We sell field instruments and test rigs from a catalogue to university labs, survey firms and farm contractors. They want a folding six-rotor drone (hexacopter) that lifts their own cameras and sensors, and we want to list one.

1. It carries 5 kg and hovers with that load for at least 12 minutes, with a fifth of the charge left. The supply is 44.4 V nominal, to suit our chargers and payloads.
2. Payloads fasten to four M3 threads on a 45 mm square under the middle, and draw up to 3 A at battery voltage. At least 300 mm must be free below them.
3. Take-off mass is at most 20 kg, payload included. Full thrust is at least twice the laden weight.
4. In flight it measures at most 2.2 m over the blade tips. It folds by hand, without tools, into a circle of 900 mm and a height of 650 mm, standing on its own gear.
5. Laden, the structure stands 2.5 g in flight and on landing, even if one corner of the gear touches first.
6. Batteries are changed without tools and with the payload in place.
7. One plug or switch isolates all drives before anyone handles the craft.
8. A customer can change a blade, a motor or a landing leg with hex keys and spanners.
9. It works at 0 to 40 °C in dust, dew and wet grass. It isn't flown in rain.
10. The pilot can tell front from rear at a glance.
11. We expect to sell 150 a year. Works cost is at most €3,500, and any tooling must pay for itself within two years.

# The design

**What 5 kg asks of each rotor**

I allow 13 kg for the craft, so it takes off at 18 kg. Each rotor then lifts 18 × 9.81 / 6 = 29.4 N in a hover. At 2.5 g an arm sees 74 N. On a bad landing I put the whole 18 × 9.81 × 2.5 = 440 N on one foot.

**Propeller size sets span, endurance and motor**

Four six-cell packs of 8 Ah, in two strings of two, give 44.4 V and 16 Ah. With a fifth held back, flying time is 768 / current, in minutes. Hover current falls as the disc grows, while torque at a given thrust rises with diameter.

| Propeller | Motor radius | Over tips | Hover current | Time | Torque at full throttle |
|---|---|---|---|---|---|
| 430 mm | 570 mm | 1.57 m | 65 A | 11.8 min | 1.5 N m |
| **560 mm** | **700 mm** | **1.96 m** | **50 A** | **15.4 min** | **2.0 N m** |
| 680 mm | 760 mm | 2.20 m | 41 A | 18.7 min | 2.4 N m |

The small propeller misses the time. The large one uses the whole span, leaves only 80 mm between discs and needs a heavier motor on every arm. At 560 mm the discs clear each other by 140 mm.

The drive is direct. A 52 × 16 mm stator with 28 magnets is rated at 1.1 N m and peaks at 2.3. Hover needs about 0.85 N m at 3,450 rpm; full throttle needs 2.0 at 5,300 rpm and gives about 70 N. At 0.068 N m per ampere that is 29 A, and the 60 A controllers are limited to 30 A. Two 688 bearings, 18 mm apart between centres, carry an 8 mm shaft. Its head holds the bell down against the thrust, and a clip under the lower bearing holds the shaft.

**Which way the arms fold**

| | Fold up, pin over the tube | Fold down, pin under the tube |
|---|---|---|
| Thrust, 74 N × 364 mm = 27 N m | opens the joint; the lock takes 27 / 0.029 = 0.93 kN | presses the stop faces together |
| Folded height | over 750 mm | 590 mm, set by the masts |

Down wins. The lock then holds only the arm's own weight, about 2.1 N m at rest and 5.3 at 2.5 g (0.18 kN, or 23 MPa on its 3.2 mm pilot), so a finger-tight M6 thumb screw with a conical end will do. A spring pin keeps the screw in the hinge. The 5 mm fold pin takes at least 27 N m / 21.5 mm = 1.25 kN in flight, or about 32 MPa in double shear.

Disc springs press the lower tongue between fibre washers. I estimate 2 N m of friction, so an unlocked arm sinks gently instead of dropping.

Folding down fixes the ride height. The arm reaches about 410 mm below the tube axis, so the axis stands at 430 mm. That also leaves 353 mm under the tray's screw heads.

**Hub, and where the batteries go**

Two 310 mm plates stand 34 mm apart, with the arm tubes clamped between them. An arm's 74 N × 577 mm = 43 N m becomes 1.15 kN in the plane of each plate. The ring round the lower plate's centre hole, 18 × 3 mm at its narrowest, sees about 21 MPa on average. Whether phenolic laminate carries that isn't shown: the ring's bending and the peaks at windows and screw holes are still to be added. It insulates beside the battery leads.

A central layer of packs would cover the hole where the leads rise, and would have to be drawn past the tray's posts. Instead each pack hangs lengthwise under an arm root, on straps and releasable ties, and slides outward with the payload in place. The other two roots carry the legs.

A 25 × 20 mm carbon tube sees 74 N × 537 mm / 906 mm³ = 44 MPa where it leaves the root clamp. At the edge of the hinge's screw hole 31 MPa rises about fivefold, to some 160 MPa; woven carbon with fibres along the tube stands 300 MPa or more.

**Blades that fold and must hold 1.6 kN**

A 40 g blade with its centre 0.13 m out pulls 0.04 × 0.13 × 555² = 1.6 kN at 5,300 rpm. An 8 mm brass bush, seated in both yoke and cap, takes this in double shear, at 22 MPa. Nut and screw clamp the bush, not the blade, which keeps 0.25 mm of end play. An O-ring supplies light friction.

**Landing gear**

The skids lie 492 mm apart, and their pads stay about 40 mm inside the folded motors. With 440 N on one pad, 123 mm outboard and 190 mm along the skid, the leg bends with about 100 N m. A 25 × 2 mm tube (770 mm³) then sees 130 MPa, against about 240 MPa at yield.

**Pieces, and what the cost aim allows**

At 900 of each arm fitting a year, milling needs only fixtures; castings would need dies and still have to be bored. Moulds go only to the blades (1,800 a year) and the bumpers (600).

| Pieces | Material | Process and what it asks |
|---|---|---|
| Hub and controller plates | phenolic laminate | routed; rounded inside corners |
| Tray, mount covers | aluminium 5052-H32 | laser cut, flat |
| Clamps, hinges, motor mounts, leg blocks, tees | aluminium 6061-T6 | milled; cutter radii, open slots |
| Motor bases, bells | aluminium 6061-T6 | turned, then milled |
| Yokes, caps | aluminium 7075-T6 | milled |
| Shafts, hinge pins | stainless steel 420 | turned, hardened, ground |
| Flux rings | steel S235 | turned |
| Blades | PA6-GF30 | moulded; draft, blunt edges |
| Pack bumpers | TPE | moulded; even wall |
| Legs, skids | aluminium 6061-T6 tube | bent; sawn and chamfered |

Bought in: carbon tubes, stators, magnets, bearings, packs, controllers, radios, plugs and standard fasteners.

**Leads through a folding arm**

The controllers sit in the hub, so only three motor leads enter each arm. They run in one sleeve above the fold pin. Folding draws at most 14.5 mm × 1.63 rad = 24 mm, and the sleeve has 25 mm of slack. Its 12 mm round plug passes the 13 mm grommets.

Each battery string has a 100 A fuse and carries up to 90 A. Both strings pass one yellow plug under the hub's edge.

**Assembly and service**

1. Lower plate with clamps, legs, posts and controllers.
2. Arms, built complete with motors and leads, laid on their dowels and plugged in.
3. Distribution board, upper clamps, then the top plate with its avionics.
4. Tray, packs, balanced propellers, and the main plug last.

A motor comes off by four screws behind the mount's cover, and its lead draws out through the arm. Legs are bonded, so a leg is changed with its block, tee and skid, by four screws.

**Check against the brief**

| Need | Verdict |
|---|---|
| 5 kg for 12 min, 44.4 V | 15.4 min by calculation, or 14.5 if the payload draws 3 A; to be tested |
| Payload threads, 3 A supply, 300 mm free | met; 5 A fuse, 353 mm |
| 20 kg; thrust twice the weight | 18 kg estimated, to be weighed; 2.4 times, to be tested |
| 2.2 m in flight | met; 1.96 m |
| 900 mm circle, 650 mm high, no tools | met only once the blades are strapped back; the six hook-and-loop straps of 400 mm, one for each arm, aren't in the model yet and must be added to the box, and are taken off before flight; 816 mm with the arms vertical, 590 mm |
| 2.5 g in flight and on one corner | to be tested; the sums hold for arm tubes and legs, but a landing on one pad puts up to 100 N m / 37 mm = 2.7 kN into each hub plate, over twice the flight load; its peak stress must be worked out before release, and the plates thickened if it is too high |
| Battery change | met; the battery plugs pull outward, 42 mm above the tray's underside, because a payload wider than the tray would block plugs that pull downward. This takes pack leads of 230 mm |
| One isolator | missed as drawn; the plug lies inside the ring of rotors, so only for use once they stand still, and until it is out only a signal keeps them from starting again. A switch on the transmitter gives that signal and locks all six controllers off, and they stay locked if the radio link is lost afterwards. If the link is lost first, the switch can't reach them, so the flight controller lands the craft and only then locks them itself. To keep the switch from tripping in flight, its lever must be lifted before it moves, and the flight controller obeys it only with the throttle closed and the craft found landed; to be tested. Transmitter and settings aren't in the model yet, and a signal doesn't isolate: the supply still needs a disconnect worked from outside the rotors |
| Repairs with hand tools | met for a motor, and for a leg as a bonded set; missed for a single blade: a new blade has to come as a balanced propeller, if the buyer agrees |
| 0 to 40 °C, dust, dew, wet grass | to be tested, with flying time at 0 °C and motor heat at 40 °C; motors are open, with only bearing shields and varnish, and the bare distribution board needs a coating |
| Front marking | drawn, but to be tried at flying distance, with larger marks if red doesn't show; hinges and motor mounts are red on the two front arms and black on the other four. Red on one front arm and the side arm next to it would point 60° off the nose |
| €3,500 and tooling payback | not costed, which must be done before release; the count of milled parts is the risk |

These weak spots stay open until the buyer has answered:
- Nothing stops a folded propeller from turning with its rotor, so the blades need a strap in transport.
- An unlocked arm sinks only about half way and is pushed down the rest.
- Folded arms clear the ground by 20 mm, which rough ground can use up; longer legs would add to it, within the 60 mm of height left.

I don't accept the nylon blade's neck yet: it is the least certain section and must pass a spin test damp and at 40 °C, where nylon is weakest, well above 5,300 rpm and behind a guard, before anyone stands near a running craft. If it fails, it must be thickened, which alters the mould.

The model that follows doesn't have a proven blade neck yet, and it is needed before release.

design.py (build123d, millimetres) builds the pieces and their assembly, and ends with product, the parts list, where each made piece names the folder of its shop programs. Part 1 of 3:

FILE: design.py
"""Folding hexacopter: an open two-plate hub, six fold-down tube arms, direct-drive outrunners and folding propellers."""
import math

from build123d import *


# ---- Layout. An arm's frame has x outward along the tube and z up, from the middle of the hub.
HUB_Z = 430  # height of the tube axes: the folded arms hang clear of the ground, and 355 mm is free under the tray
ARM_ANGLES = [240, 300, 0, 60, 120, 180]  # the front is -y, and its two arms come first: they are the red ones
RED_ARMS = 2
MOTOR_R, HINGE_R, CLAMP_R = 700, 336, 123
TUBE_D, TUBE_BORE, SOCKET_D, SOCKET_DEPTH = 25, 20, 25.04, 30  # the tube is ground to h9
M3_CLEAR, M4_CLEAR = 3.4, 4.5
GLUE = 0.1  # play of a bonded seat, on the diameter

# ---- Hub
PLATE_D, PLATE_T, PLATE_GAP = 310, 3, 34
DECK = PLATE_GAP / 2 + PLATE_T  # outer face of either plate
SPACER_D, SPACER_R, SPACER_COUNT, SPACER_THREAD = 6, 149, 12, 7
RIM_SLOT_IN, RIM_SLOT_OUT, RIM_SLOT_LENGTH = 127, 143, 68
WINDOW_IN, WINDOW_OUT, WINDOW_WIDTHS, WINDOW_CORNER = 56, 94, (22, 40), 6  # a finger reaches the controllers' plugs through them
SERVICE_HOLE_D, SIGNAL_HOLE_D = 76, 22  # the pack leads rise through the lower plate, the flight controller's through the upper
TRAY_LENGTH, TRAY_WIDTH, TRAY_END, TRAY_WAIST = 274, 158, 60, 40
TRAY_DROP, TRAY_PATTERN, TRAY_HOLE_D, CLINCH_HOLE = 52, 45, 30, 4.2  # four M3 clinch nuts on the 45 mm square of camera mounts
POSTS = [(0, -128), (70, 0), (0, 128), (-70, 0)]

# ---- Root clamps
CLAMP_LENGTH, CLAMP_WAIST, CLAMP_SPLIT = 60, 31, 1
CLAMP_BOLTS, CLAMP_PILLAR, CLAMP_CORNER, CLAMP_BLEND, PILLAR_EDGE = (46, 33), (14, 43), 4.5, 3.2, 2.5
NOSE_LENGTH, NOSE_D = 10, 31
STRAP_WAY = (28, 1.5)
DOWEL, DOWEL_X, DOWEL_PRESS = (3, 8), -22, 0.02  # stands in the cradle, and sets the tube's radius and roll

# ---- Slit sockets of hinge and motor mount
EAR_TIP, EAR_HALF, EAR_SCREW_Y, EAR_SEAT_Z, EAR_SEAT_D = 21, 4.5, 17.5, 5, 6
EAR_SCREWS = (6, 17)  # from the socket's mouth
SLIT, SLIT_SAW_D, SLIT_SAW_Y, SLIT_RUN = 0.8, 40, 27, 10
LEAD_IN = 0.4
SLEEVE_D, KEY_AT, KEY_SEAT, KEY_HOLE = 31, 20, 15.1, 3.1  # a short M3 in the sleeve's wall enters a hole in the tube, and keeps it from turning or pulling out

HINGE_HALF, KNUCKLE_LENGTH, HINGE_PASSAGE, PASSAGE_EDGE = 38, 9, 16, 0.6
LUG_Z, LUG_R, LUG_RELIEF, PAD_HALF, PAD_BLEND = 14.5, 5, 5.3, 13.5, 2.6
TONGUE, CHEEKS, STOP_BAND = 10, (-5.3, 5.1), 14  # the fork's inner faces, on the lock's side and on the far one
# The pin's barrel passes the near cheek, and its nut draws the lower tongue between two fibre washers against the far one.
# A nested pair of disc springs presses them, and their friction lets an unlocked arm down gently and holds it folded.
PIN_D, PIN_PLAY, PIN_BARREL = 5, 0.04, 7
PIN_HEAD, PIN_FLOAT = (10, 2), 0.5  # the head stands off the near cheek, so that the springs' whole force stays on the washers
PIN_FLAT, LEDGE_PLAY = 3.7, 0.2  # the head's flat lies beside a ledge of the fork: pin and nut stand still, and both washers brake
PIN_THREAD, PIN_RELIEF, PIN_TAIL = 4, (3, 1.5), 8
FOLD_WASHER, FOLD_SPRING = (10, 5.1, 0.5), (10, 4.2, 0.6, 0.66)  # DIN 2093: outside, bore, thickness and fitted height, 0.85 when free
PIN_TONGUE = 2 * (CHEEKS[1] - FOLD_WASHER[2])
LEDGE_X, LEDGE_Y = PIN_FLAT + LEDGE_PLAY, PAD_HALF + PIN_FLOAT + PIN_HEAD[1]
# The lock's cone bears on the inner side of an offset seat: it draws the stop faces shut, and takes up 0.3 mm of tolerance and wear each way.
LOCK_LUG_Y, LOCK_D, LOCK_PITCH, LOCK_TURNS, LOCK_THREAD = 21, 6, 1, 3.5, 6.9
LOCK_HOLE, LOCK_SEAT, LOCK_CONE, LOCK_DRAW, LOCK_PILOT, LOCK_NOSE = 4.2, 5.6, 30, 0.2, 3.2, 3.2
LOCK_NECK, LOCK_COLLAR, LOCK_KNOB, KNOB_GAP = (4.6, 2.15), (7, 0.9), (18, 8), 0.8  # the knob is knurled
LOCK_RING, LOCK_RING_SEAT = (4.5, 1.5), (7.1, 9.5)  # an O-ring, squeezed a sixth over the whole travel, keeps the screw from shaking loose
KEEPER, KEEPER_X, KEEPER_DEPTH = (1.5, 10), -3.15, 12  # a spring pin beside the neck stops the collar, so that the screw stays in the hinge
LOCK_SHANK = LOCK_LUG_Y - TONGUE / 2 + KNOB_GAP
COLLAR_BACK = LOCK_THREAD + LOCK_NECK[1] + LOCK_COLLAR[1]
KEEPER_Y = -TONGUE / 2 - COLLAR_BACK - LOCK_TURNS * LOCK_PITCH - KEEPER[0] / 2
GROMMET_BORE, GROMMET_FLANGE, GROMMET_SQUEEZE = 13, (24, 1), 0.4

# ---- Motor mount, about the rotor's axis
MOUNT_BACK, MOUNT_TIP, MOUNT_HALF, MOUNT_HEIGHT = -34, 27, 16, 21
MOUNT_NOSE, MOUNT_SHOULDER = (9, 8), 8
ROOF_T, PASSAGE_LENGTH, BAY_X, BAY_HALF, BAY_CORNER = 3, 9, (-27.5, 19.5), 14, 6.5
COVER_T, COVER_SCREWS = 1.5, [(-30.5, 12), (-30.5, -12), (23, 0)]
LEAD_HOLE, LEAD_HOLE_X = 13, -20.5  # passes the plug of the motor's lead
DRAINS, DRAIN, DRAIN_PITCH = 4, (20, 4), 10  # slots in the cover let water out and air up into the motor

# ---- Motor
MOTOR_D, BASE_D, BASE_T, BASE_BOSS, BASE_TUBE, BASE_PILOT = 58, 54, 2.5, (31, 5.5), (20, 21.5), (18, 1.5)
FOOT_CIRCLE, VENT, VENT_R, VENTS = 25, (14, 5.6), 21, 6  # the phase leads leave by the inner vent
SHAFT_D, BEARING_D, BEARING_W, BEARING_LAND, RACE_D, BEARING_PRESS = 8, 16, 5, 14, 10.4, 0.01  # bearing 688, in an N7 seat
SHAFT_HEAD, SHAFT_PRESS, PILOT_PLAY, SHAFT_GROOVE, SHAFT_TAIL = (10, 2), 0.03, 0.1, (6, 0.75), 1.5
SHIM_D, SHIM_T, END_PLAY = 10, 0.5, 0.1  # the shim, from 0.2 to 0.8 thick, is picked to set the rotor's end play
STATOR_D, STACK, SLOTS, POLES, AIR_GAP = 52, 16, 24, 28, 0.4
COIL_R, COIL_GAP, COIL_HEAD, TOOTH_WIDTH = (16.5, 24.4), 0.2, 1.6, 2.6
FLUX_BORE, FLUX_Z = 55.8, (4.5, 24)
MAGNET_SLOT, COMB_DEPTH = 5, 1.5  # a comb on the bell's spigot spaces the magnets, and they butt on its floor
BELL_TOP, BELL_HUB_D, BELL_RIM_Z, BELL_CEILING, BELL_RELIEF = 30, 26, 26.5, 24, 1
SPOKES, SPOKE_WIDTH, BELL_WINDOW_R, BELL_CORNER = 6, 5, (15.5, 26.6), 2.6
COMB_Z = BASE_BOSS[1] + STACK - COMB_DEPTH

# ---- Propeller, from the bell's top face
PROP_D, PIVOT_R, PROP_CIRCLE = 560, 22, 18
YOKE_WIDTH, YOKE_T, YOKE_BLOCK, CAP_T = 24, 3, 19, 3
EYE_D, EYE_T, EYE_DRAFT, BLADE_PLAY, WASHER = 24, 7, 2, 0.1, (23, 0.5)
EYE_GROOVE, EYE_WEB = (6.5, 9.5), 5  # both faces of the eye are cored out to a level floor between its hub and its rim
# The bush sits in yoke and cap, and takes the blade's 1.6 kN in double shear. The lock nut draws both tight on its ends, and the eye keeps its end play.
BUSH_D, BUSH_BORE, BUSH_SEAT, BUSH_PLAY = 8, 4.1, 1.8, 0.04
EYE_PLAY, BLADE_RING = 0.25, (14, 1.5)  # an O-ring in the eye's lower groove takes up the play, and its light friction keeps a folded blade in place
RING_ROOM = (EYE_T - EYE_WEB) / 2 + EYE_PLAY
YOKE_GAP = EYE_T + 2 * WASHER[1] + EYE_PLAY
BUSH_LENGTH = YOKE_GAP + 2 * BUSH_SEAT
BLADE_NECK, BLADE_LAND, BLADE_CAMBER = 10, 0.9, 0.04
BLADE = [  # from the pivot, leading edge, trailing edge, pitch angle, thickness, share of aerofoil in the section
    (0, 9, -9, 0, 4.8, 0), (10, BLADE_NECK, -BLADE_NECK, 0, 4.8, 0), (15, BLADE_NECK, -BLADE_NECK, 0, 4.8, 0), (30, 13, -22, 10, 4.4, 0.5),
    (50, 17, -36, 17, 4.2, 1), (70, 18, -40, 17, 4, 1), (110, 18, -35, 13, 3.6, 1), (160, 16, -28, 10, 3, 1),
    (210, 13, -21, 8, 2.4, 1), (245, 9, -16, 7, 1.9, 1), (PROP_D / 2 - PIVOT_R, 2, -13, 6.5, 1.5, 1)]
ROTOR_POSE = [35, 78, 90, 150, 80, 98]  # heading of each yoke
BLADE_POSE = [(0, 0), (30, -89), (0, 0), (0, 0), (-86, 15), (0, 0)]  # how far each blade is folded

# ---- Packs
PACK_ANGLES = [240, 300, 60, 120]
PACK_SIZE, PACK_CORNER, PACK_R, PAD_SIZE = (160, 64, 44), 5, 80, (30, 52, 4)
PACK_Z = -DECK - PAD_SIZE[2] - PACK_SIZE[2] / 2
STRAP, STRAP_SLOT = (25, 1.2), (29, 4)
BUMPER_WALL, BUMPER_DEPTH, BUMPER_WINDOW, BUMPER_DRAFT = 1.5, 12, (52, 32, 9), 1
SADDLE_SIZE, SADDLE_R, TIE, TIE_R, WRAP, WRAP_R = (20, 36, 16), 207, (4.8, 1.2), (209, 222), (38, 1), 185
BALANCE_PORT = (6, 13, 7)  # the white socket in the pack's outer end
XT90, XT90_DEPTH, XT90_PITCH, PLUG_GRIP = (16, 22, 11), 8, 11, 0.04
PACK_SOCKET, PACK_SOCKET_R, PACK_SOCKET_SCREWS = (16, 38, 14), 137.5, (-15, 15)  # under the plate's rim beside each pack, mouth outward, where no payload blocks it
PACK_SIDES = (-1, 1, -1, 1)  # the side of each pack on which its socket lies
OUTLET, OUTLET_AT, OUTLET_DEPTH = (14, 12, 7), (15, 119), 6  # supply for a camera or pump, on the tray's rear end
MAIN_AT, MAIN_SOCKET, MAIN_PLUG, MAIN_DEPTH, MAIN_SCREWS, MAIN_THREAD = (15, -114), (26, 14, 28), (18, 14, 26), 8, (5, 13), 9
FUSE, FUSE_Y, FUSE_STUDS = (50, 18, 14), 36, 30  # a MIDI fuse in the link of each string

# ---- Speed controllers: one lies between the plates to the left of each arm, with its supply leads at the outer end
SECTOR = 30
ESC_SIZE, ESC_R, ESC_FOOT, ESC_FINS, ESC_SCREWS, ESC_THREAD = (66, 38, 17), 74, (7, 2), (8, 1.6, 4), [(28, 15), (60, -15)], 7
PHASE_PLUG, PHASE_NOSE, PHASE_FLAT, PHASE_Y = (12, 14), (10, 7), 1, 11  # round, so that it passes the arm's grommets
ESC_CASE = ESC_SIZE[2] - ESC_FINS[2]

# ---- Distribution board, in its own frame, which is turned by SECTOR so that its sockets face the controllers
BOARD_D, BOARD_T, BOARD_LIFT, BOARD_SCREW_R, BOARD_SCREW_ANGLES = 116, 2, 18, 51, (19, 139, 199, 319)
BOARD_Z = -PLATE_GAP / 2 + BOARD_LIFT  # it stands on the lower plate, and is plugged up before the top plate goes on
XT60, XT60_R, XT60_DEPTH, XT60_PITCH, XT60_PIN_R, XT60_PIN_HOLE = (16, 15.6, 8.2), 41, 7, 7.2, 42, 2.7
SIGNAL_R, SIGNAL_ANGLE = 50, -17
PLUS_PAD, MINUS_PADS, LEAD_PAD_HOLE = (0, -27), [(-21, -9), (-21, 9)], 5.2
OUTLET_PADS, OUTLET_PAD_HOLE = [(-2, 2), (-8, 2)], 1.8
POWER_HEADER, SIGNAL_HEADER = (2, 43), (3, 51)

# ---- Avionics and masts
FC_PLATE, FC_CORNER, DAMPERS, DAMPER_HOLE, DAMPER_BALL, DAMPER_LIP = (96, 50, 2), 7, (82, 36), 6, (11, 5), (9, 1.5)
FC_CARRIER, FC_CUBE = (68, 42, 8), (30, 30, 14)
RADIO, RADIO_AT, RADIO_FOOT, AERIAL = (66, 38, 16), (-92, 14, 15), (26, 26, 2), (6, 60)
RECEIVER, RECEIVER_AT = (32, 18, 8), (-22, -46, 0)
BUTTON, BUTTON_AT = (24, 16, 8), (88, -88, 45)
MAST_R, MAST_ANGLES, MAST_HEIGHT, ROD_D, ROD_SEAT = 111, (210, 330), 140, 4, 12
FOOT_D, FOOT_RIM, FOOT_CONE, FOOT_HEIGHT, NECK_D = 22, 4, 20, 26, 8
SEAT_D, SEAT_RIM, SEAT_CONE, SEAT_HEIGHT, PUCK = 32, 4, 14, 26, (48, 7)

# ---- Landing gear
LEG_ANGLES, GEAR_WALL, GEAR_PLAY = (0, 180), 2, 0.2  # legs and skids are 25 mm tube, bonded in their sockets
LEG_START, LEG_SOCKET, LEG_FLANGE_T, LEG_BLEND = 4, 38, 7, 2
LEG_TOP, LEG_BEND_R, LEG_SPLAY = 55, 100, 22
SKID_LENGTH, SKID_PAD = 480, (55, 100)  # firm closed-cell foam, which gives 11 mm before the tee meets the ground
SKID_EDGE = 0.4  # both ends of a skid lie open to the hand, and are chamfered inside and out
TEE_WIDTH, TEE_LENGTH, TEE_STOP, TEE_SOCKET = 32, 44, 14.5, 32
LEG_KNEE = (LEG_BEND_R * (1 - math.cos(math.radians(LEG_SPLAY))), -LEG_TOP - LEG_BEND_R * math.sin(math.radians(LEG_SPLAY)))  # where the bend ends, out and up from the leg's top
LEG_SHIN = (HUB_Z - DECK - LEG_START + LEG_KNEE[1] - SKID_PAD[0] / 2) / math.cos(math.radians(LEG_SPLAY)) - TEE_STOP

UP = (Align.CENTER, Align.CENTER, Align.MIN)
DOWN = (Align.CENTER, Align.CENTER, Align.MAX)


def polar(r, angle):
    return r * math.cos(math.radians(angle)), r * math.sin(math.radians(angle))


def corners(x, y):
    return [(i * x / 2, j * y / 2) for i in (-1, 1) for j in (-1, 1)]


def turned(point, angle):
    v = Vector(*point).rotate(Axis.Z, angle)
    return v.X, v.Y


def half_section(points):
    """The (radius, z) outline of a piece that is round about z."""
    with BuildSketch(Plane.XZ) as sketch:
        Polygon(*points, align=None)
    return sketch.sketch


def stop_angle(half_width, across, along):
    """How far a flank, half_width from its pivot, swings until it meets a corner."""
    reach = math.hypot(across, along)
    return round(90 + math.degrees(math.acos(half_width / reach) - math.acos(across / reach)), 1)


CLAMP_HOLES = [turned((CLAMP_R + x, y), a) for a in ARM_ANGLES for x, y in corners(*CLAMP_BOLTS)]
SPACER_HOLES = [polar(SPACER_R, (k + 0.5) * 360 / SPACER_COUNT) for k in range(SPACER_COUNT)]
BOARD_HOLES = [polar(BOARD_SCREW_R, a) for a in BOARD_SCREW_ANGLES]
MAIN_HOLES = [(MAIN_AT[0], MAIN_AT[1] - s) for s in MAIN_SCREWS]
ESC_HOLES = [turned((ESC_R + x, y), a + SECTOR) for a in ARM_ANGLES for x, y in ESC_SCREWS]
PACK_SOCKET_ANGLES = [a + side * SECTOR for a, side in zip(PACK_ANGLES, PACK_SIDES)]
PACK_SOCKET_HOLES = [turned((PACK_SOCKET_R + PACK_SOCKET[0] / 2, s), a) for a in PACK_SOCKET_ANGLES for s in PACK_SOCKET_SCREWS]
POST_HOLES = [turned(at, SECTOR) for at in BOARD_HOLES]
SIGNAL_HOLE = turned([(a + b) / 2 for a, b in zip(POWER_HEADER, SIGNAL_HEADER)], SECTOR)
MAST_HOLES = [polar(MAST_R, a) for a in MAST_ANGLES]
FOOT_HOLES = [polar(FOOT_CIRCLE / 2, 45 + 90 * k) for k in range(4)]
PROP_HOLES = [polar(PROP_CIRCLE / 2, 45 + 90 * k) for k in range(4)]
PIVOT_HOLES = [(PIVOT_R, 0), (-PIVOT_R, 0)]
FOLD_ANGLE = stop_angle(LUG_R, LUG_RELIEF, LUG_R)
BLADE_FOLD = stop_angle(BLADE_NECK, PIVOT_R - YOKE_BLOCK / 2, YOKE_WIDTH / 2)
INNER_TUBE_R = (CLAMP_R - CLAMP_LENGTH / 2, HINGE_R - HINGE_HALF + SOCKET_DEPTH - GROMMET_FLANGE[1])
OUTER_TUBE_R = (HINGE_R + HINGE_HALF - SOCKET_DEPTH + GROMMET_FLANGE[1], MOTOR_R + MOUNT_BACK - GROMMET_FLANGE[1])
MOUNT_MOUTH = MOUNT_BACK - SOCKET_DEPTH
SOCKETS = [(HINGE_R - HINGE_HALF, 1), (HINGE_R + HINGE_HALF, -1), (MOTOR_R + MOUNT_MOUTH, 1)]  # each mouth's radius, and the way in
KEY_R = [mouth + way * KEY_AT for mouth, way in SOCKETS]
ROD_LENGTH = MAST_HEIGHT - PUCK[1] - FOOT_HEIGHT - SEAT_HEIGHT + 2 * ROD_SEAT


# ================================================================ hub
def hub_outline():
    """What both plates share: the disc, and six windows between the arms."""
    with BuildSketch() as window:
        Polygon((WINDOW_IN, -WINDOW_WIDTHS[0] / 2), (WINDOW_OUT, -WINDOW_WIDTHS[1] / 2), (WINDOW_OUT, WINDOW_WIDTHS[1] / 2), (WINDOW_IN, WINDOW_WIDTHS[0] / 2), align=None)
        fillet(window.vertices(), WINDOW_CORNER)
    with BuildSketch() as disc:
        Circle(PLATE_D / 2)
        with PolarLocations(0, 6, 30):
            add(window.sketch, mode=Mode.SUBTRACT)
        with Locations(*CLAMP_HOLES, *SPACER_HOLES):
            Circle(M3_CLEAR / 2, mode=Mode.SUBTRACT)
    return disc.sketch


def make_top_plate():
    with BuildSketch() as slot:
        Circle(RIM_SLOT_OUT)
        with Locations((RIM_SLOT_IN, 0)):
            Rectangle(PLATE_D, RIM_SLOT_LENGTH, align=(Align.MIN, Align.CENTER), mode=Mode.INTERSECT)
        fillet(slot.vertices(), 4)
    with BuildPart() as plate:
        extrude(hub_outline(), PLATE_T)
        with BuildSketch():
            with PolarLocations(0, 6, 30):
                add(slot.sketch)
            with Locations(SIGNAL_HOLE):
                Circle(SIGNAL_HOLE_D / 2)
            with Locations(*MAST_HOLES):
                Circle(M4_CLEAR / 2)
            with Locations(*corners(*DAMPERS)):
                Circle(DAMPER_HOLE / 2)
        extrude(amount=PLATE_T, mode=Mode.SUBTRACT)
    return plate.part


def make_lower_plate():
    with BuildPart() as plate:
        extrude(hub_outline(), PLATE_T)
        with BuildSketch():
            Circle(SERVICE_HOLE_D / 2)
            with Locations(*POSTS, *MAIN_HOLES, *POST_HOLES, *ESC_HOLES, *PACK_SOCKET_HOLES):
                Circle(M3_CLEAR / 2)
            with Locations(*[Rot(0, 0, a) * Pos(CLAMP_R, side * (PACK_SIZE[1] + STRAP[1]) / 2) for a in PACK_ANGLES for side in (-1, 1)]):
                SlotOverall(STRAP_SLOT[0], STRAP_SLOT[1])
        extrude(amount=PLATE_T, mode=Mode.SUBTRACT)
    return plate.part


def make_tray():
    with BuildPart() as tray:
        with BuildSketch() as outline:
            side = [(TRAY_END / 2, -TRAY_LENGTH / 2), (TRAY_WIDTH / 2, -TRAY_WAIST / 2), (TRAY_WIDTH / 2, TRAY_WAIST / 2), (TRAY_END / 2, TRAY_LENGTH / 2)]
            Polygon(*side, *[(-x, -y) for x, y in side], align=None)
            fillet(outline.vertices(), 8)
            Circle(TRAY_HOLE_D / 2, mode=Mode.SUBTRACT)
            with GridLocations(0, TRAY_LENGTH / 2 + 16, 1, 2):
                SlotOverall(TRAY_END, TRAY_HOLE_D, rotation=90, mode=Mode.SUBTRACT)
            with Locations(*corners(TRAY_PATTERN, TRAY_PATTERN)):
                Circle(CLINCH_HOLE / 2, mode=Mode.SUBTRACT)
            with Locations(*POSTS):
                Circle(M3_CLEAR / 2, mode=Mode.SUBTRACT)
        extrude(amount=PLATE_T)
    return tray.part


def standoff(length):
    """Round spacer, tapped M3 at both ends; in a short one the two drills meet."""
    deep = SPACER_THREAD + 2
    with BuildPart() as spacer:
        Cylinder(SPACER_D / 2, length, align=UP)
        chamfer(spacer.edges().filter_by(GeomType.CIRCLE), 0.3)
        with Locations(Pos(0, 0, length), Rot(180, 0, 0)):
            Cylinder(1.5, SPACER_THREAD, align=DOWN, mode=Mode.SUBTRACT)
            Cylinder(1.25, deep, align=DOWN, mode=Mode.SUBTRACT)
    return spacer.part


def make_hub_spacer():
    return standoff(PLATE_GAP)


def make_tray_post():
    return standoff(TRAY_DROP)


def make_board_post():
    return standoff(BOARD_LIFT)


def clamp_half(hole_d):
    """Half of a root clamp: the tube's axis is x, and the plate lies under it."""
    with BuildPart() as half:
        with BuildSketch(Plane.XY.offset(-PLATE_GAP / 2)) as plan:
            Rectangle(CLAMP_LENGTH, CLAMP_WAIST)
            with GridLocations(CLAMP_BOLTS[0], 0, 2, 1):
                Rectangle(*CLAMP_PILLAR)
            fillet([v for v in plan.vertices() if abs(v.X) < CLAMP_BOLTS[0] / 2 and abs(v.Y) < CLAMP_BOLTS[1] / 2], CLAMP_BLEND)
            fillet([v for v in plan.vertices() if abs(v.Y) > CLAMP_PILLAR[1] / 2 - 0.1 and abs(v.X) > CLAMP_BOLTS[0] / 2], CLAMP_CORNER)
            fillet([v for v in plan.vertices() if abs(v.Y) > CLAMP_PILLAR[1] / 2 - 0.1 and abs(v.X) < CLAMP_BOLTS[0] / 2], PILLAR_EDGE)
        extrude(amount=PLATE_GAP / 2)
        with BuildSketch(Plane.YZ.offset(CLAMP_LENGTH / 2)):
            Circle(NOSE_D / 2)
        extrude(amount=NOSE_LENGTH)
        split(bisect_by=Plane.XY.offset(-CLAMP_SPLIT / 2), keep=Keep.BOTTOM)
        Cylinder(TUBE_D / 2, 2 * CLAMP_LENGTH, rotation=(0, 90, 0), mode=Mode.SUBTRACT)
        with Locations((0, 0, -PLATE_GAP / 2)):
            Box(STRAP_WAY[0], CLAMP_PILLAR[1], STRAP_WAY[1], align=UP, mode=Mode.SUBTRACT)
        with Locations(*corners(*CLAMP_BOLTS)):
            Hole(hole_d / 2)
    return half.part


def make_lower_clamp():
    with BuildPart() as half:
        add(clamp_half(3))  # tapped M3
        with Locations((DOWEL_X, 0)):
            Hole((DOWEL[0] - DOWEL_PRESS) / 2)
    return half.part


def make_upper_clamp():
    return clamp_half(M3_CLEAR)


# ================================================================ arm
def tube(d, bore, length):
    with BuildPart() as part:
        with BuildSketch():
            Circle(d / 2)
            Circle(bore / 2, mode=Mode.SUBTRACT)
        extrude(amount=length)
    return part.part


def arm_tube(ends, over, under=()):
    """Along x between two radii, with holes for its screws over the axis and for its dowel under it."""
    with BuildPart() as part:
        with BuildSketch(Plane.YZ):
            Circle(TUBE_D / 2)
            Circle(TUBE_BORE / 2, mode=Mode.SUBTRACT)
        extrude(amount=ends[1] - ends[0])
        with Locations(*[Pos(r - ends[0], 0, 0) for r in over], *[Pos(r - ends[0], 0, 0) * Rot(180, 0, 0) for r in under]):
            Cylinder(KEY_HOLE / 2, TUBE_D, align=UP, mode=Mode.SUBTRACT)
    return part.part


def make_inner_tube():
    return arm_tube(INNER_TUBE_R, KEY_R[:1], [CLAMP_R + DOWEL_X])


def make_outer_tube():
    return arm_tube(OUTER_TUBE_R, KEY_R[1:])


def key_seat():
    """Spot face and tapped hole of a tube screw, from the tube's axis along z."""
    with BuildPart() as seat:
        Cylinder(1.5, KEY_SEAT, align=UP)  # tapped M3
        with Locations((0, 0, KEY_SEAT)):
            Cylinder(EAR_SEAT_D / 2, EAR_SEAT_Z, align=UP)
    return seat.part


def tangent_point(y, z, side):
    """Where a line from (y, z) touches the sleeve, anticlockwise from it if side is 1."""
    return polar(SLEEVE_D / 2, math.degrees(math.atan2(z, y) + side * math.acos(SLEEVE_D / 2 / math.hypot(y, z))))


def socket_outline(x):
    """A round sleeve that runs out into the ear of its clamp screws, across the tube at x."""
    y, z = tangent_point(-EAR_TIP, EAR_HALF, -1)
    with BuildSketch(Plane.YZ.offset(x)) as outline:
        Circle(SLEEVE_D / 2)
        Polygon((y, z), (-EAR_TIP, EAR_HALF), (-EAR_TIP, -EAR_HALF), (y, -z), align=None)
    return outline.sketch


def socket_cuts(mouth, inward):
    """Bore, lead-in, slit and screw holes of a socket for 25 mm tube."""
    end = Plane((mouth, 0, 0), z_dir=(inward, 0, 0))
    with BuildPart() as cuts:
        with Locations(end):
            Cylinder(SOCKET_D / 2, SOCKET_DEPTH, align=UP)
            Cone(SOCKET_D / 2 + LEAD_IN, SOCKET_D / 2, LEAD_IN, align=UP)
        with BuildSketch():
            with Locations((mouth, -SLIT_SAW_Y)):
                SlotCenterToCenter(2 * SLIT_RUN, SLIT_SAW_D)
        extrude(amount=SLIT / 2, both=True)
        with Locations(*[(mouth + inward * s, -EAR_SCREW_Y) for s in EAR_SCREWS]):
            Cylinder(1.5, 2 * EAR_SEAT_Z, align=DOWN)  # tapped M3
            Cylinder(M3_CLEAR / 2, EAR_SEAT_Z, align=UP)
            with Locations((0, 0, EAR_SEAT_Z)):
                Cylinder(EAR_SEAT_D / 2, EAR_SEAT_Z, align=UP)
        with Locations((mouth + inward * KEY_AT, 0)):
            add(key_seat())
    return cuts.part


def hinge_half(way, lock_side):
    """A socket that runs from the joint face along x, with a round-ended lug over and under the tube."""
    top, foot = LUG_Z + LUG_R, LUG_Z - LUG_R
    with BuildPart() as half:
        with BuildSketch(Plane.YZ) as knuckle:
            Circle(SLEEVE_D / 2)
            Rectangle(2 * PAD_HALF, 2 * top)
            if lock_side > PAD_HALF:
                Polygon((0, top), (-lock_side, top), (-lock_side, foot), tangent_point(-lock_side, foot, 1), (0, 0), align=None)
            fillet([v for v in knuckle.vertices() if abs(abs(v.X) - PAD_HALF) < 0.01 and abs(v.Y) < foot], PAD_BLEND)
        extrude(amount=way * KNUCKLE_LENGTH)
        extrude(socket_outline(way * KNUCKLE_LENGTH), HINGE_HALF - KNUCKLE_LENGTH, dir=(way, 0, 0))
        for z, side in ((LUG_Z, lock_side), (-LUG_Z, PAD_HALF)):
            with Locations((0, PAD_HALF, z)):
                Cylinder(LUG_R, PAD_HALF + side, rotation=(90, 0, 0), align=UP)
        Cylinder(HINGE_PASSAGE / 2, 2 * HINGE_HALF, rotation=(0, 90, 0), mode=Mode.SUBTRACT)
        with Locations(Plane((0, 0, 0), z_dir=(way, 0, 0))):
            Cone(HINGE_PASSAGE / 2 + PASSAGE_EDGE, HINGE_PASSAGE / 2, PASSAGE_EDGE, align=UP, mode=Mode.SUBTRACT)
        add(socket_cuts(way * HINGE_HALF, -way), mode=Mode.SUBTRACT)
        with Locations((0, 0, -LUG_Z)):
            Cylinder(PIN_D / 2, SLEEVE_D, rotation=(90, 0, 0), mode=Mode.SUBTRACT)
    return half.part


def make_inner_hinge():
    with BuildPart() as fork:
        add(hinge_half(-1, LOCK_LUG_Y))
        with BuildSketch(Plane.YZ.offset(-LEDGE_X)):
            with Locations((-PAD_HALF, 0)):
                Rectangle(LEDGE_Y - PAD_HALF, LUG_Z + LUG_R, align=Align.MAX)
        extrude(amount=LEDGE_X - KNUCKLE_LENGTH)
        with Locations((0, sum(CHEEKS) / 2, 0)):
            Box(2 * LUG_RELIEF, CHEEKS[1] - CHEEKS[0], 2 * SLEEVE_D, mode=Mode.SUBTRACT)
        for d, z in ((LOCK_D, LUG_Z), (PIN_BARREL, -LUG_Z)):  # the upper one is tapped M6
            with Locations((0, 0, z)):
                Cylinder(d / 2, SLEEVE_D, rotation=(90, 0, 0), align=UP, mode=Mode.SUBTRACT)
        with Locations(Plane((0, -LOCK_LUG_Y, LUG_Z), z_dir=(0, 1, 0))):
            Cylinder(LOCK_RING_SEAT[0] / 2, LOCK_RING_SEAT[1], align=UP, mode=Mode.SUBTRACT)
            Cone(LOCK_RING_SEAT[0] / 2 + LEAD_IN, LOCK_RING_SEAT[0] / 2, LEAD_IN, align=UP, mode=Mode.SUBTRACT)
        with Locations((KEEPER_X, KEEPER_Y, LUG_Z + LUG_R)):
            Hole(KEEPER[0] / 2, KEEPER_DEPTH)
    return fork.part


def make_outer_hinge():
    with BuildPart() as tongue:
        add(hinge_half(1, PAD_HALF))
        with BuildSketch(Plane.YZ):
            for width, side in ((TONGUE, 1), (PIN_TONGUE, -1)):
                with Locations((0, side * (STOP_BAND + SLEEVE_D) / 2)):
                    with GridLocations(width + SLEEVE_D, 0, 2, 1):
                        RectangleRounded(SLEEVE_D, SLEEVE_D, PAD_BLEND)
        extrude(amount=LUG_RELIEF, both=True, mode=Mode.SUBTRACT)
        with Locations(Plane((LOCK_DRAW, -TONGUE / 2, LUG_Z), z_dir=(0, -1, 0))):
            CounterSinkHole(LOCK_HOLE / 2, LOCK_SEAT / 2, TONGUE, 2 * LOCK_CONE)
    return tongue.part


def make_hinge_grommet():
    """Lines the cable passage up to the joint face; the tube's end traps its flange on the socket's floor."""
    with BuildPart() as grommet:
        Cylinder((HINGE_PASSAGE + GROMMET_SQUEEZE) / 2, HINGE_HALF - SOCKET_DEPTH, align=DOWN)
        Cylinder(GROMMET_FLANGE[0] / 2, GROMMET_FLANGE[1], align=UP)
        Hole(GROMMET_BORE / 2)
    return grommet.part


PIN_COLLAR, PIN_SHOULDER, PIN_NECK = -PAD_HALF - PIN_FLOAT, -CHEEKS[1], PAD_HALF - PIN_RELIEF[1]


def make_hinge_pin():
    """Along z, which is the hinge's y: head with a flat, barrel, journal, relief and M4 end."""
    barrel, r, relief, m = (PIN_BARREL - PIN_PLAY) / 2, (PIN_D - PIN_PLAY) / 2, PIN_RELIEF[0] / 2, PIN_THREAD / 2
    head, start, end = PIN_HEAD[0] / 2, PIN_COLLAR - PIN_HEAD[1], PAD_HALF + PIN_TAIL
    with BuildPart() as pin:
        revolve(half_section([(0, start), (head, start), (head, PIN_COLLAR), (barrel, PIN_COLLAR), (barrel, PIN_SHOULDER), (r, PIN_SHOULDER), (r, PIN_NECK - LEAD_IN),
                              (r - LEAD_IN, PIN_NECK), (relief, PIN_NECK), (relief, PAD_HALF), (m, PAD_HALF), (m, end - LEAD_IN), (m - LEAD_IN, end), (0, end)]), Axis.Z)
        split(bisect_by=Plane.YZ.offset(-PIN_FLAT))
    return pin.part


def make_fold_spring():
    outside, bore, thick, high = FOLD_SPRING
    with BuildPart() as spring:
        revolve(half_section([(outside / 2, 0), (outside / 2, thick), (bore / 2, high), (bore / 2, high - thick)]), Axis.Z)
    return spring.part


def cone_z(d):
    """Where the lock's cone has a diameter, from the tongue's face inward."""
    return (LOCK_SEAT / 2 - LOCK_DRAW - d / 2) / math.tan(math.radians(LOCK_CONE))


def make_lock_screw():
    """Thumb screw, with z = 0 at the tongue's face. Should the cone slacken, the pilot still holds the arm."""
    r, m, neck, collar, knob = LOCK_PILOT / 2, LOCK_D / 2, LOCK_NECK[0] / 2, LOCK_COLLAR[0] / 2, LOCK_KNOB[0] / 2
    front, end = LOCK_COLLAR[1] - COLLAR_BACK, -LOCK_SHANK - LOCK_KNOB[1]
    with BuildPart() as screw:
        revolve(half_section([(0, LOCK_NOSE), (r - LEAD_IN, LOCK_NOSE), (r, LOCK_NOSE - LEAD_IN), (r, cone_z(LOCK_PILOT)), (m, cone_z(LOCK_D)), (m, -LOCK_THREAD), (neck, -LOCK_THREAD),
                              (neck, front), (collar, front), (collar, -COLLAR_BACK), (neck, -COLLAR_BACK), (neck, -LOCK_SHANK), (knob - 0.5, -LOCK_SHANK), (knob, -LOCK_SHANK - 0.5),
                              (knob, end), (0, end)]), Axis.Z)
    return screw.part


def mount_outline():
    """Plan of the motor mount's box and of its cover."""
    with BuildSketch() as plan:
        Polygon((MOUNT_BACK, -EAR_TIP), (MOUNT_BACK + MOUNT_SHOULDER, -MOUNT_HALF), (MOUNT_TIP - MOUNT_NOSE[0], -MOUNT_HALF), (MOUNT_TIP, MOUNT_NOSE[1] - MOUNT_HALF),
                (MOUNT_TIP, MOUNT_HALF - MOUNT_NOSE[1]), (MOUNT_TIP - MOUNT_NOSE[0], MOUNT_HALF), (MOUNT_BACK, MOUNT_HALF), align=None)
        fillet([v for v in plan.vertices() if v.X > MOUNT_BACK + 1], BAY_CORNER)
    return plan.sketch


def make_motor_mount():
    with BuildPart() as mount:
        extrude(mount_outline(), MOUNT_HEIGHT / 2, both=True)
        extrude(socket_outline(MOUNT_MOUTH), SOCKET_DEPTH)
        add(socket_cuts(MOUNT_MOUTH, 1), mode=Mode.SUBTRACT)
        with BuildSketch(Plane.XY.offset(-MOUNT_HEIGHT / 2)):
            with Locations((sum(BAY_X) / 2, 0)):
                RectangleRounded(BAY_X[1] - BAY_X[0], 2 * BAY_HALF, BAY_CORNER)
        extrude(amount=MOUNT_HEIGHT - ROOF_T, mode=Mode.SUBTRACT)
        with BuildSketch(Plane.YZ.offset(MOUNT_BACK)):
            Circle(HINGE_PASSAGE / 2)  # takes the same grommet as the hinge
        extrude(amount=PASSAGE_LENGTH, mode=Mode.SUBTRACT)
        with BuildSketch():  # motor foot: pilot, four M3 on a 25 mm circle, and the way of the phase leads
            Circle((BASE_PILOT[0] + GLUE) / 2)
            with Locations(*FOOT_HOLES):
                Circle(M3_CLEAR / 2)
            with Locations((LEAD_HOLE_X, 0)):
                Circle(LEAD_HOLE / 2)
        extrude(amount=MOUNT_HEIGHT, mode=Mode.SUBTRACT)
        with Locations(*[(x, y, -MOUNT_HEIGHT / 2) for x, y in COVER_SCREWS]):
            Cylinder(1.5, 6, align=UP, mode=Mode.SUBTRACT)  # tapped M3
            Cylinder(1.25, 8, align=UP, mode=Mode.SUBTRACT)
    return mount.part


def make_mount_cover():
    with BuildPart() as cover:
        extrude(mount_outline(), COVER_T)
        with Locations(*COVER_SCREWS):
            Hole(M3_CLEAR / 2)
        with BuildSketch():
            with Locations((sum(BAY_X) / 2, 0)):
                with GridLocations(DRAIN_PITCH, 0, DRAINS, 1):
                    SlotOverall(*DRAIN, rotation=90)
        extrude(amount=COVER_T, mode=Mode.SUBTRACT)
    return cover.part


# ================================================================ motor
def make_motor_base():
    (boss_d, boss_z), (tube_d, tube_z), (pilot_d, pilot_t), seat, land = BASE_BOSS, BASE_TUBE, BASE_PILOT, (BEARING_D - BEARING_PRESS) / 2, BEARING_LAND / 2
    with BuildPart() as base:
        revolve(half_section([(seat + 0.3, -pilot_t), (pilot_d / 2 - 0.3, -pilot_t), (pilot_d / 2, 0.3 - pilot_t), (pilot_d / 2, 0), (BASE_D / 2 - 0.5, 0), (BASE_D / 2, 0.5),
                              (BASE_D / 2, BASE_T), (boss_d / 2, BASE_T), (boss_d / 2, boss_z), (tube_d / 2, boss_z), (tube_d / 2, tube_z - 0.5), (tube_d / 2 - 0.5, tube_z),
                              (seat + 0.3, tube_z), (seat, tube_z - 0.3), (seat, tube_z - BEARING_W), (land, tube_z - BEARING_W), (land, BEARING_W - pilot_t),
                              (seat, BEARING_W - pilot_t), (seat, 0.3 - pilot_t)]), Axis.Z)
        with Locations(*FOOT_HOLES):
            Hole(1.5)  # tapped M3
        with BuildSketch():
            with PolarLocations(VENT_R, VENTS):
                SlotOverall(*VENT, rotation=90)
        extrude(amount=BASE_T, mode=Mode.SUBTRACT)
    return base.part


def make_stator():
    with BuildPart() as stack:
        with BuildSketch():
            Circle(STATOR_D / 2)
            Circle(COIL_R[1] + 0.3, mode=Mode.SUBTRACT)
            with PolarLocations(STATOR_D / 2, SLOTS, 180 / SLOTS):
                Rectangle(6, 1.6, mode=Mode.SUBTRACT)
            Circle(COIL_R[0] - 0.3)
            with PolarLocations(sum(COIL_R) / 2, SLOTS):
                Rectangle(COIL_R[1] - COIL_R[0] + 1.6, TOOTH_WIDTH)
            Circle((BASE_TUBE[0] + GLUE) / 2, mode=Mode.SUBTRACT)
        extrude(amount=STACK)
    return stack.part


def make_winding():
    inner, outer = (r * math.tan(math.pi / SLOTS) - COIL_GAP / 2 for r in COIL_R)
    with BuildPart() as coil:
        with BuildSketch(Plane.XY.offset(-COIL_HEAD)):
            Polygon((COIL_R[0], -inner), (COIL_R[1], -outer), (COIL_R[1], outer), (COIL_R[0], inner), align=None)
        extrude(amount=STACK + 2 * COIL_HEAD)
        chamfer([e for e in coil.edges() if abs(e.center().X - sum(COIL_R) / 2) < 0.01], COIL_HEAD / 2)
        Box(STATOR_D, TOOTH_WIDTH, STACK, align=UP, mode=Mode.SUBTRACT)
    with BuildPart() as winding:
        with PolarLocations(0, SLOTS):
            add(coil.part)
        with BuildSketch(Plane.XY.offset(-COIL_HEAD - 0.5)):  # the ring of coil links
            Circle(COIL_R[1] - 0.3)
            Circle(COIL_R[0] + 1.5, mode=Mode.SUBTRACT)
        extrude(amount=1)
    return winding.part


def make_magnet_ring():
    """28 separate arc magnets, north and south in turn."""
    with BuildPart() as ring:
        with BuildSketch():
            with PolarLocations(STATOR_D / 2, POLES):
                Rectangle(MOTOR_D - STATOR_D, MAGNET_SLOT - GLUE)
            Circle((FLUX_BORE - GLUE) / 2, mode=Mode.INTERSECT)
            Circle(STATOR_D / 2 + AIR_GAP, mode=Mode.SUBTRACT)
        extrude(amount=STACK)
    return ring.part


def make_flux_ring():
    with BuildPart() as ring:
        revolve(half_section([(FLUX_BORE / 2, FLUX_Z[0]), (MOTOR_D / 2, FLUX_Z[0]), (MOTOR_D / 2, FLUX_Z[1]), (FLUX_BORE / 2, FLUX_Z[1])]), Axis.Z)
    return ring.part


def make_bell():
    foot, spigot, bore = BASE_TUBE[1], (FLUX_BORE - GLUE) / 2, (SHAFT_D - SHAFT_PRESS) / 2
    with BuildSketch() as windows:
        Circle(BELL_WINDOW_R[1])
        Circle(BELL_WINDOW_R[0], mode=Mode.SUBTRACT)
        with PolarLocations(BELL_WINDOW_R[1] - 5, SPOKES, 180 / SPOKES):
            Rectangle(20, SPOKE_WIDTH, mode=Mode.SUBTRACT)
        fillet(windows.vertices(), BELL_CORNER)
    with BuildPart() as bell:
        revolve(half_section([(bore, foot), (RACE_D / 2, foot), (RACE_D / 2, foot + BELL_RELIEF), (BELL_HUB_D / 2, foot + BELL_RELIEF), (BELL_HUB_D / 2, BELL_CEILING),
                              (BELL_WINDOW_R[1], BELL_CEILING), (BELL_WINDOW_R[1], COMB_Z), (spigot - 0.3, COMB_Z), (spigot, COMB_Z + 0.3), (spigot, FLUX_Z[1]), (MOTOR_D / 2, FLUX_Z[1]),
                              (MOTOR_D / 2, BELL_RIM_Z - 1), (MOTOR_D / 2 - 1, BELL_RIM_Z), (BELL_HUB_D / 2, BELL_TOP), (bore + 0.3, BELL_TOP), (bore, BELL_TOP - 0.3)]), Axis.Z)
        with BuildSketch(Plane.XY.offset(COMB_Z)):
            with PolarLocations(BELL_WINDOW_R[1], POLES):
                Rectangle(MAGNET_SLOT, MAGNET_SLOT)
        extrude(amount=COMB_DEPTH, mode=Mode.SUBTRACT)
        extrude(windows.sketch, BELL_TOP, mode=Mode.SUBTRACT)
        with Locations(*PROP_HOLES):
            Hole(1.5)  # propeller seat: four M3 on an 18 mm circle
    return bell.part


CLIP_Z = -BASE_PILOT[1] - SHIM_T - END_PLAY


def make_shaft():
    """The head holds the bell down against the thrust, and is the propeller's pilot."""
    (head_d, head_t), (groove_d, groove_w), r = SHAFT_HEAD, SHAFT_GROOVE, SHAFT_D / 2  # groove for DIN 6799 6
    end = CLIP_Z - groove_w - SHAFT_TAIL
    with BuildPart() as shaft:
        revolve(half_section([(0, end), (r - LEAD_IN, end), (r, end + LEAD_IN), (r, CLIP_Z - groove_w), (groove_d / 2, CLIP_Z - groove_w), (groove_d / 2, CLIP_Z), (r, CLIP_Z),
                              (r, BELL_TOP), ((head_d - PILOT_PLAY) / 2, BELL_TOP), ((head_d - PILOT_PLAY) / 2, BELL_TOP + head_t), (0, BELL_TOP + head_t)]), Axis.Z)
    return shaft.part


# ================================================================ propeller
def make_yoke():
    with BuildPart() as yoke:
        with BuildSketch():
            SlotCenterToCenter(2 * PIVOT_R, YOKE_WIDTH)
        extrude(amount=YOKE_T)
        Box(YOKE_BLOCK, YOKE_WIDTH, YOKE_T + YOKE_GAP, align=UP)
        Hole(SHAFT_HEAD[0] / 2)
        with Locations(*PROP_HOLES):
            Hole(M3_CLEAR / 2)
        with Locations(*[(x, y, YOKE_T) for x, y in PIVOT_HOLES]):
            CounterBoreHole(BUSH_BORE / 2, BUSH_D / 2, BUSH_SEAT)
    return yoke.part


def make_yoke_cap():
    with BuildPart() as cap:
        with BuildSketch():
            SlotCenterToCenter(2 * PIVOT_R, YOKE_WIDTH)
            Circle(SHAFT_D / 2, mode=Mode.SUBTRACT)
            with Locations(*PROP_HOLES):
                Circle(M3_CLEAR / 2, mode=Mode.SUBTRACT)
        extrude(amount=CAP_T)
        with Locations(*[Pos(x, y) * Rot(180, 0, 0) for x, y in PIVOT_HOLES]):
            CounterBoreHole(BUSH_BORE / 2, BUSH_D / 2, BUSH_SEAT)
    return cap.part


def make_blade_bush():
    return tube(BUSH_D - BUSH_PLAY, BUSH_BORE, BUSH_LENGTH)


def blade_rows(step=5):
    """The blade's table at even steps, on curves that never overshoot it."""
    rates = [[(v - u) / (b[0] - a[0]) for u, v in zip(a, b)] for a, b in zip(BLADE, BLADE[1:])]
    slopes = [rates[0], *([2 * p * q / (p + q) if p * q > 0 else 0 for p, q in zip(a, b)] for a, b in zip(rates, rates[1:])), rates[-1]]
    count, rows = round(BLADE[-1][0] / step), []
    for i in range(count + 1):
        x = BLADE[-1][0] * i / count
        k = max(j for j in range(len(BLADE) - 1) if BLADE[j][0] <= x)
        h = BLADE[k + 1][0] - BLADE[k][0]
        t = (x - BLADE[k][0]) / h
        rows.append([(1 + 2 * t) * (1 - t) ** 2 * a + t * (1 - t) ** 2 * h * p + t * t * (3 - 2 * t) * b + t * t * (t - 1) * h * q
                     for a, b, p, q in zip(BLADE[k], BLADE[k + 1], slopes[k], slopes[k + 1])])
    return rows


def blade_faces(x, lead, trail, pitch, thick, foil):
    """Control points of a section's upper and lower curve, from the leading to the trailing edge."""
    bar = [(0, 0, 0), (0.02, 1.15, 0), (0.5, 1.14, 0), (0.98, 1.15, 0), (1, 0, 0)]  # along the chord, thickness, camber
    wing = [(0, 0, 0), (0.02, 1, 0.1), (0.35, 1.6, 1.6), (0.7, 0.55, 1.3), (1, 0, 0)]
    curves = []
    for side in (1, -1):
        points = []
        for a, b in zip(bar, wing):
            along, full, camber = (u + foil * (v - u) for u, v in zip(a, b))
            y = lead + along * (trail - lead)
            points.append(Vector(x, y, y * math.tan(math.radians(pitch)) + camber * BLADE_CAMBER * (lead - trail) + side * (BLADE_LAND + full * (thick - BLADE_LAND)) / 2))
        curves.append(points)
    return curves


def blade_eye():
    edge = EYE_D / 2 - EYE_T / 2 * math.tan(math.radians(EYE_DRAFT))
    face = [(0, EYE_T / 2), (EYE_GROOVE[0], EYE_T / 2), (EYE_GROOVE[0] + LEAD_IN, EYE_WEB / 2), (EYE_GROOVE[1] - LEAD_IN, EYE_WEB / 2), (EYE_GROOVE[1], EYE_T / 2), (edge, EYE_T / 2)]
    with BuildPart() as eye:
        revolve(half_section([*[(r, -z) for r, z in face], (EYE_D / 2, -BLADE_LAND / 2), *face[::-1]]), Axis.Z)
    return eye.part


def make_ccw_blade():
    sections = []
    for row in blade_rows():
        upper, lower = blade_faces(*row)
        sections.append(Face(Wire([Edge.make_bezier(*upper), Edge.make_line(upper[-1], lower[-1]), Edge.make_bezier(*lower[::-1]), Edge.make_line(lower[0], upper[0])])))
    with BuildPart() as blade:
        loft(sections)
        add(blade_eye())
        Cylinder((BUSH_D + BLADE_PLAY) / 2, 2 * EYE_T, mode=Mode.SUBTRACT)
    return blade.part


def make_cw_blade():
    with BuildPart() as blade:
        add(make_ccw_blade())
        mirror(about=Plane.XZ, mode=Mode.REPLACE)
    return blade.part


# ================================================================ supply
def make_pack():
    """Six-cell pack along x; its two leads leave the inner end."""
    with BuildPart() as pack:
        with BuildSketch(Plane.YZ):
            RectangleRounded(*PACK_SIZE[1:], PACK_CORNER)
        extrude(amount=PACK_SIZE[0])
        with Locations((PACK_SIZE[0], 0, 0)):
            Box(*BALANCE_PORT, align=(Align.MAX, Align.CENTER, Align.CENTER), mode=Mode.SUBTRACT)
    return pack.part


def bumper_body(wall):
    """The bumper's outside, or with no wall the room for the pack's end, which lies at z = 0."""
    flare = wall * math.tan(math.radians(BUMPER_DRAFT))
    with BuildPart() as body:
        with BuildSketch(Plane.XY.offset(-wall)):
            RectangleRounded(PACK_SIZE[1] + 2 * (wall - flare), PACK_SIZE[2] + 2 * (wall - flare), PACK_CORNER + wall - flare)
        extrude(amount=BUMPER_DEPTH + wall, taper=-BUMPER_DRAFT)
    return body.part


def bumper_window():
    with BuildPart() as window:
        with BuildSketch():
            RectangleRounded(*BUMPER_WINDOW)
        extrude(amount=-BUMPER_WALL, taper=-3 * BUMPER_DRAFT)
    return window.part


def make_pack_bumper():
    with BuildPart() as bumper:
        add(bumper_body(BUMPER_WALL))
        add(bumper_body(0), mode=Mode.SUBTRACT)
        add(bumper_window(), mode=Mode.SUBTRACT)
    return bumper.part


def make_pack_pad():
    with BuildPart() as pad:
        with BuildSketch():
            RectangleRounded(*PAD_SIZE[:2], 4)
        extrude(amount=PAD_SIZE[2])
    return pad.part


def make_saddle():
    """Block between tube and pack; the tube's axis is z."""
    with BuildPart() as saddle:
        with BuildSketch():
            with Locations((0, -DECK - PAD_SIZE[2])):
                Rectangle(*SADDLE_SIZE[1:], align=(Align.CENTER, Align.MIN))
            Circle(TUBE_D / 2, mode=Mode.SUBTRACT)
        extrude(amount=SADDLE_SIZE[0])
    return saddle.part

def make_pack_strap():
    """Goes round the pack, up through two slots, and over the lower plate under the root clamp."""
    high = PACK_SIZE[2] + PAD_SIZE[2] + PLATE_T
    with BuildPart() as strap:
        for grow, mode in ((STRAP[1], Mode.ADD), (0, Mode.SUBTRACT)):
            with BuildSketch(Plane.YZ) as loop:
                with Locations((0, -PLATE_GAP / 2 - high / 2)):
                    Rectangle(PACK_SIZE[1] + 2 * grow, high + 2 * grow)
                fillet(loop.vertices().group_by(Axis.Y)[0], PACK_CORNER + grow)
                fillet(loop.vertices().group_by(Axis.Y)[-1], 1 + grow)
            extrude(amount=STRAP[0] / 2, both=True, mode=mode)
    return strap.part


def tie_outline(grow):
    """The taut line round tube and pack."""
    y, top, bottom = PACK_SIZE[1] / 2 - PACK_CORNER, PACK_Z + PACK_SIZE[2] / 2 - PACK_CORNER, PACK_Z - PACK_SIZE[2] / 2 + PACK_CORNER
    big, small = TUBE_D / 2 + grow, PACK_CORNER + grow
    lean = math.degrees(math.atan2(top, y) + math.acos((big - small) / math.hypot(y, top)))
    (a, b), (c, d) = polar(big, lean), polar(small, lean)
    with BuildSketch(Plane.YZ) as outline:
        Circle(big)
        Polygon((-a, b), (-y - c, top + d), (y + c, top + d), (a, b), align=None)
        with Locations((0, (top + bottom) / 2)):
            RectangleRounded(2 * (y + small), top - bottom + 2 * small, small)
    return outline.sketch


def make_pack_tie():
    with BuildPart() as tie:
        extrude(tie_outline(TIE[1]), TIE[0] / 2, both=True)
        extrude(tie_outline(0), TIE[0] / 2, both=True, mode=Mode.SUBTRACT)
        with Locations((0, PACK_SIZE[1] / 2 + 3, PACK_Z + 10)):
            Box(TIE[0] + 2, 5, 6)
    return tie.part


def make_pack_wrap():
    with BuildPart() as wrap:
        extrude(tie_outline(WRAP[1]), WRAP[0] / 2, both=True)
        extrude(tie_outline(0), WRAP[0] / 2, both=True, mode=Mode.SUBTRACT)
    return wrap.part


def block(size, corner):
    """A moulded case or plug, standing on z = 0."""
    with BuildPart() as case:
        with BuildSketch():
            RectangleRounded(*size[:2], corner)
        extrude(amount=size[2])
        chamfer(case.edges().group_by(Axis.Z)[-1], min(corner / 2, 2))
    return case.part


def socket(size, depth):
    """The fixed half of a keyed connector, open toward +x."""
    with BuildPart() as shell:
        Box(*size, align=(Align.MIN, Align.CENTER, Align.CENTER))
        extrude(keyway(size, size[0]), -depth, mode=Mode.SUBTRACT)
    return shell.part


def keyway(size, x, grip=0.0):
    with BuildSketch(Plane.YZ.offset(x)) as key:
        Rectangle(size[1] - 2 + grip, size[2] - 2 + grip)
        chamfer(key.vertices().group_by(Axis.X)[0], 1.8)
    return key.sketch


def plug(size, mate, nose):
    """The free half, whose nose stands out along x from x = 0."""
    with BuildPart() as body:
        Box(*size, align=(Align.MIN if nose < 0 else Align.MAX, Align.CENTER, Align.CENTER))
        chamfer(body.edges().filter_by(Axis.X), 1)
        extrude(keyway(mate, 0, PLUG_GRIP), nose)
    return body.part


def make_main_socket():
    with BuildPart() as body:
        add(socket(MAIN_SOCKET, MAIN_DEPTH))
        with Locations(*[(s, 0, MAIN_SOCKET[2] / 2) for s in MAIN_SCREWS]):
            Hole(1.5, MAIN_THREAD)
    return body.part


def make_pack_socket():
    """An XT90 in a holder, open toward +x, whose upper face is screwed to the plate."""
    with BuildPart() as holder:
        Box(*PACK_SOCKET, align=(Align.MIN, Align.CENTER, Align.CENTER))
        fillet(holder.edges().filter_by(Axis.X), 1)
        extrude(keyway(XT90, PACK_SOCKET[0]), -XT90_DEPTH, mode=Mode.SUBTRACT)
        with Locations(*[(PACK_SOCKET[0] / 2, s, PACK_SOCKET[2] / 2) for s in PACK_SOCKET_SCREWS]):
            Hole(1.5, MAIN_THREAD)
    return holder.part


def make_pack_plug():
    return plug(XT90, XT90, -XT90_DEPTH)


def make_main_plug():
    return plug(MAIN_PLUG, MAIN_SOCKET, -MAIN_DEPTH)


def make_arm_socket():
    return socket(XT60, XT60_DEPTH)


def make_arm_plug():
    return plug(XT60, XT60, -XT60_DEPTH)


def phase_key(grip=0.0):
    """The round nose of a motor's plug, with the flat that keys it."""
    with BuildSketch(Plane.YZ) as key:
        Circle((PHASE_NOSE[0] + grip) / 2)
        with Locations((0, PHASE_NOSE[0] / 2 - PHASE_FLAT)):
            Rectangle(PHASE_NOSE[0], PHASE_NOSE[0], align=(Align.CENTER, Align.MIN), mode=Mode.SUBTRACT)
    return key.sketch


def make_phase_plug():
    with BuildPart() as body:
        with BuildSketch(Plane.YZ):
            Circle(PHASE_PLUG[0] / 2)
        extrude(amount=-PHASE_PLUG[1])
        chamfer(body.edges().group_by(Axis.X)[0], 1)
        extrude(phase_key(PLUG_GRIP), PHASE_NOSE[1])
    return body.part


def make_speed_controller():
    """Potted, under a finned heat sink, on two tapped feet. It runs along x from its inner end, which has the motor's socket."""
    (length, width, _), (fins, fin_t, fin_h), (foot_d, foot_t) = ESC_SIZE, ESC_FINS, ESC_FOOT
    with BuildPart() as esc:
        with BuildSketch(Plane.XY.offset(foot_t)):
            RectangleRounded(length, width, 1.5, align=(Align.MIN, Align.CENTER))
        extrude(amount=ESC_CASE)
        with BuildSketch(Plane.XY.offset(foot_t + ESC_CASE)):
            with Locations((length / 2, 0)):
                with GridLocations(0, width / fins, 1, fins):
                    Rectangle(length - 2 * fin_h, fin_t)
        extrude(amount=fin_h)
        with Locations(*ESC_SCREWS):
            Cylinder(foot_d / 2, foot_t, align=UP)
            Cylinder(1.5, ESC_THREAD, align=UP, mode=Mode.SUBTRACT)
        extrude(Pos(0, PHASE_Y, foot_t + ESC_CASE / 2) * phase_key(), PHASE_NOSE[1], mode=Mode.SUBTRACT)
    return esc.part


def plate_grommet(hole_d):
    """Covers the edge of a hole in a hub plate."""
    edge = hole_d / 2
    with BuildPart() as grommet:
        revolve(half_section([(edge - 1, -1), (edge + 2, -1), (edge + 2, 0), (edge, 0), (edge, PLATE_T), (edge + 2, PLATE_T), (edge + 2, PLATE_T + 1), (edge - 1, PLATE_T + 1)]), Axis.Z)
    return grommet.part


def make_distribution_board():
    with BuildPart() as board:
        Cylinder(BOARD_D / 2, BOARD_T, align=UP)
        with Locations(*BOARD_HOLES):
            Hole(1.6)
        with Locations(PLUS_PAD, *MINUS_PADS):
            Hole(LEAD_PAD_HOLE / 2)
        with Locations(*OUTLET_PADS):
            Hole(OUTLET_PAD_HOLE / 2)
        with Locations(*[turned((XT60_PIN_R, side * XT60_PITCH / 2), a) for a in ARM_ANGLES for side in (-1, 1)]):
            Hole(XT60_PIN_HOLE / 2)
    return board.part


# ================================================================ avionics
def make_controller_plate():
    with BuildPart() as plate:
        with BuildSketch():
            RectangleRounded(*FC_PLATE[:2], FC_CORNER)
            with Locations(*corners(*DAMPERS)):
                Circle(DAMPER_HOLE / 2, mode=Mode.SUBTRACT)
        extrude(amount=FC_PLATE[2])
    return plate.part


def make_damper():
    (ball_d, ball_t), (lip_d, lip_t), neck, top = DAMPER_BALL, DAMPER_LIP, DAMPER_HOLE / 2, DAMPER_BALL[1] + FC_PLATE[2]
    with BuildPart() as damper:
        revolve(half_section([(1.5, -PLATE_T - lip_t), (neck, -PLATE_T - lip_t), (lip_d / 2, -PLATE_T), (neck, -PLATE_T), (neck, 0), (lip_d / 2, 0), (ball_d / 2, ball_t / 2),
                              (lip_d / 2, ball_t), (neck, ball_t), (neck, top), (lip_d / 2, top), (neck, top + lip_t), (1.5, top + lip_t)]), Axis.Z)
    return damper.part


def make_radio():
    with BuildPart() as radio:
        with Locations((0, 0, RADIO_FOOT[2])):
            add(block(RADIO, 14))
        with Locations((RADIO_FOOT[0] / 2, 0, 0)):
            Box(*RADIO_FOOT, align=UP)  # its foam tape, which lifts it over a clamp bolt
    return radio.part


def make_aerial():
    with BuildPart() as aerial:
        Cylinder(AERIAL[0] / 2, AERIAL[1], align=UP)
        fillet(aerial.edges().group_by(Axis.Z)[-1], 2)
    return aerial.part


def make_button():
    with BuildPart() as button:
        add(block(BUTTON, 4))
        Cylinder(5, BUTTON[2] + 2.5, align=UP)
    return button.part


def make_mast_foot():
    with BuildPart() as foot:
        revolve(half_section([(0, 0), (FOOT_D / 2, 0), (FOOT_D / 2, FOOT_RIM), (NECK_D / 2, FOOT_CONE), (NECK_D / 2, FOOT_HEIGHT), (0, FOOT_HEIGHT)]), Axis.Z)
        with Locations((0, 0, FOOT_HEIGHT)):
            Hole((ROD_D + GLUE) / 2, ROD_SEAT)
        Cylinder(2, 7, align=UP, mode=Mode.SUBTRACT)  # tapped M4
        Cylinder(1.65, 10, align=UP, mode=Mode.SUBTRACT)
    return foot.part
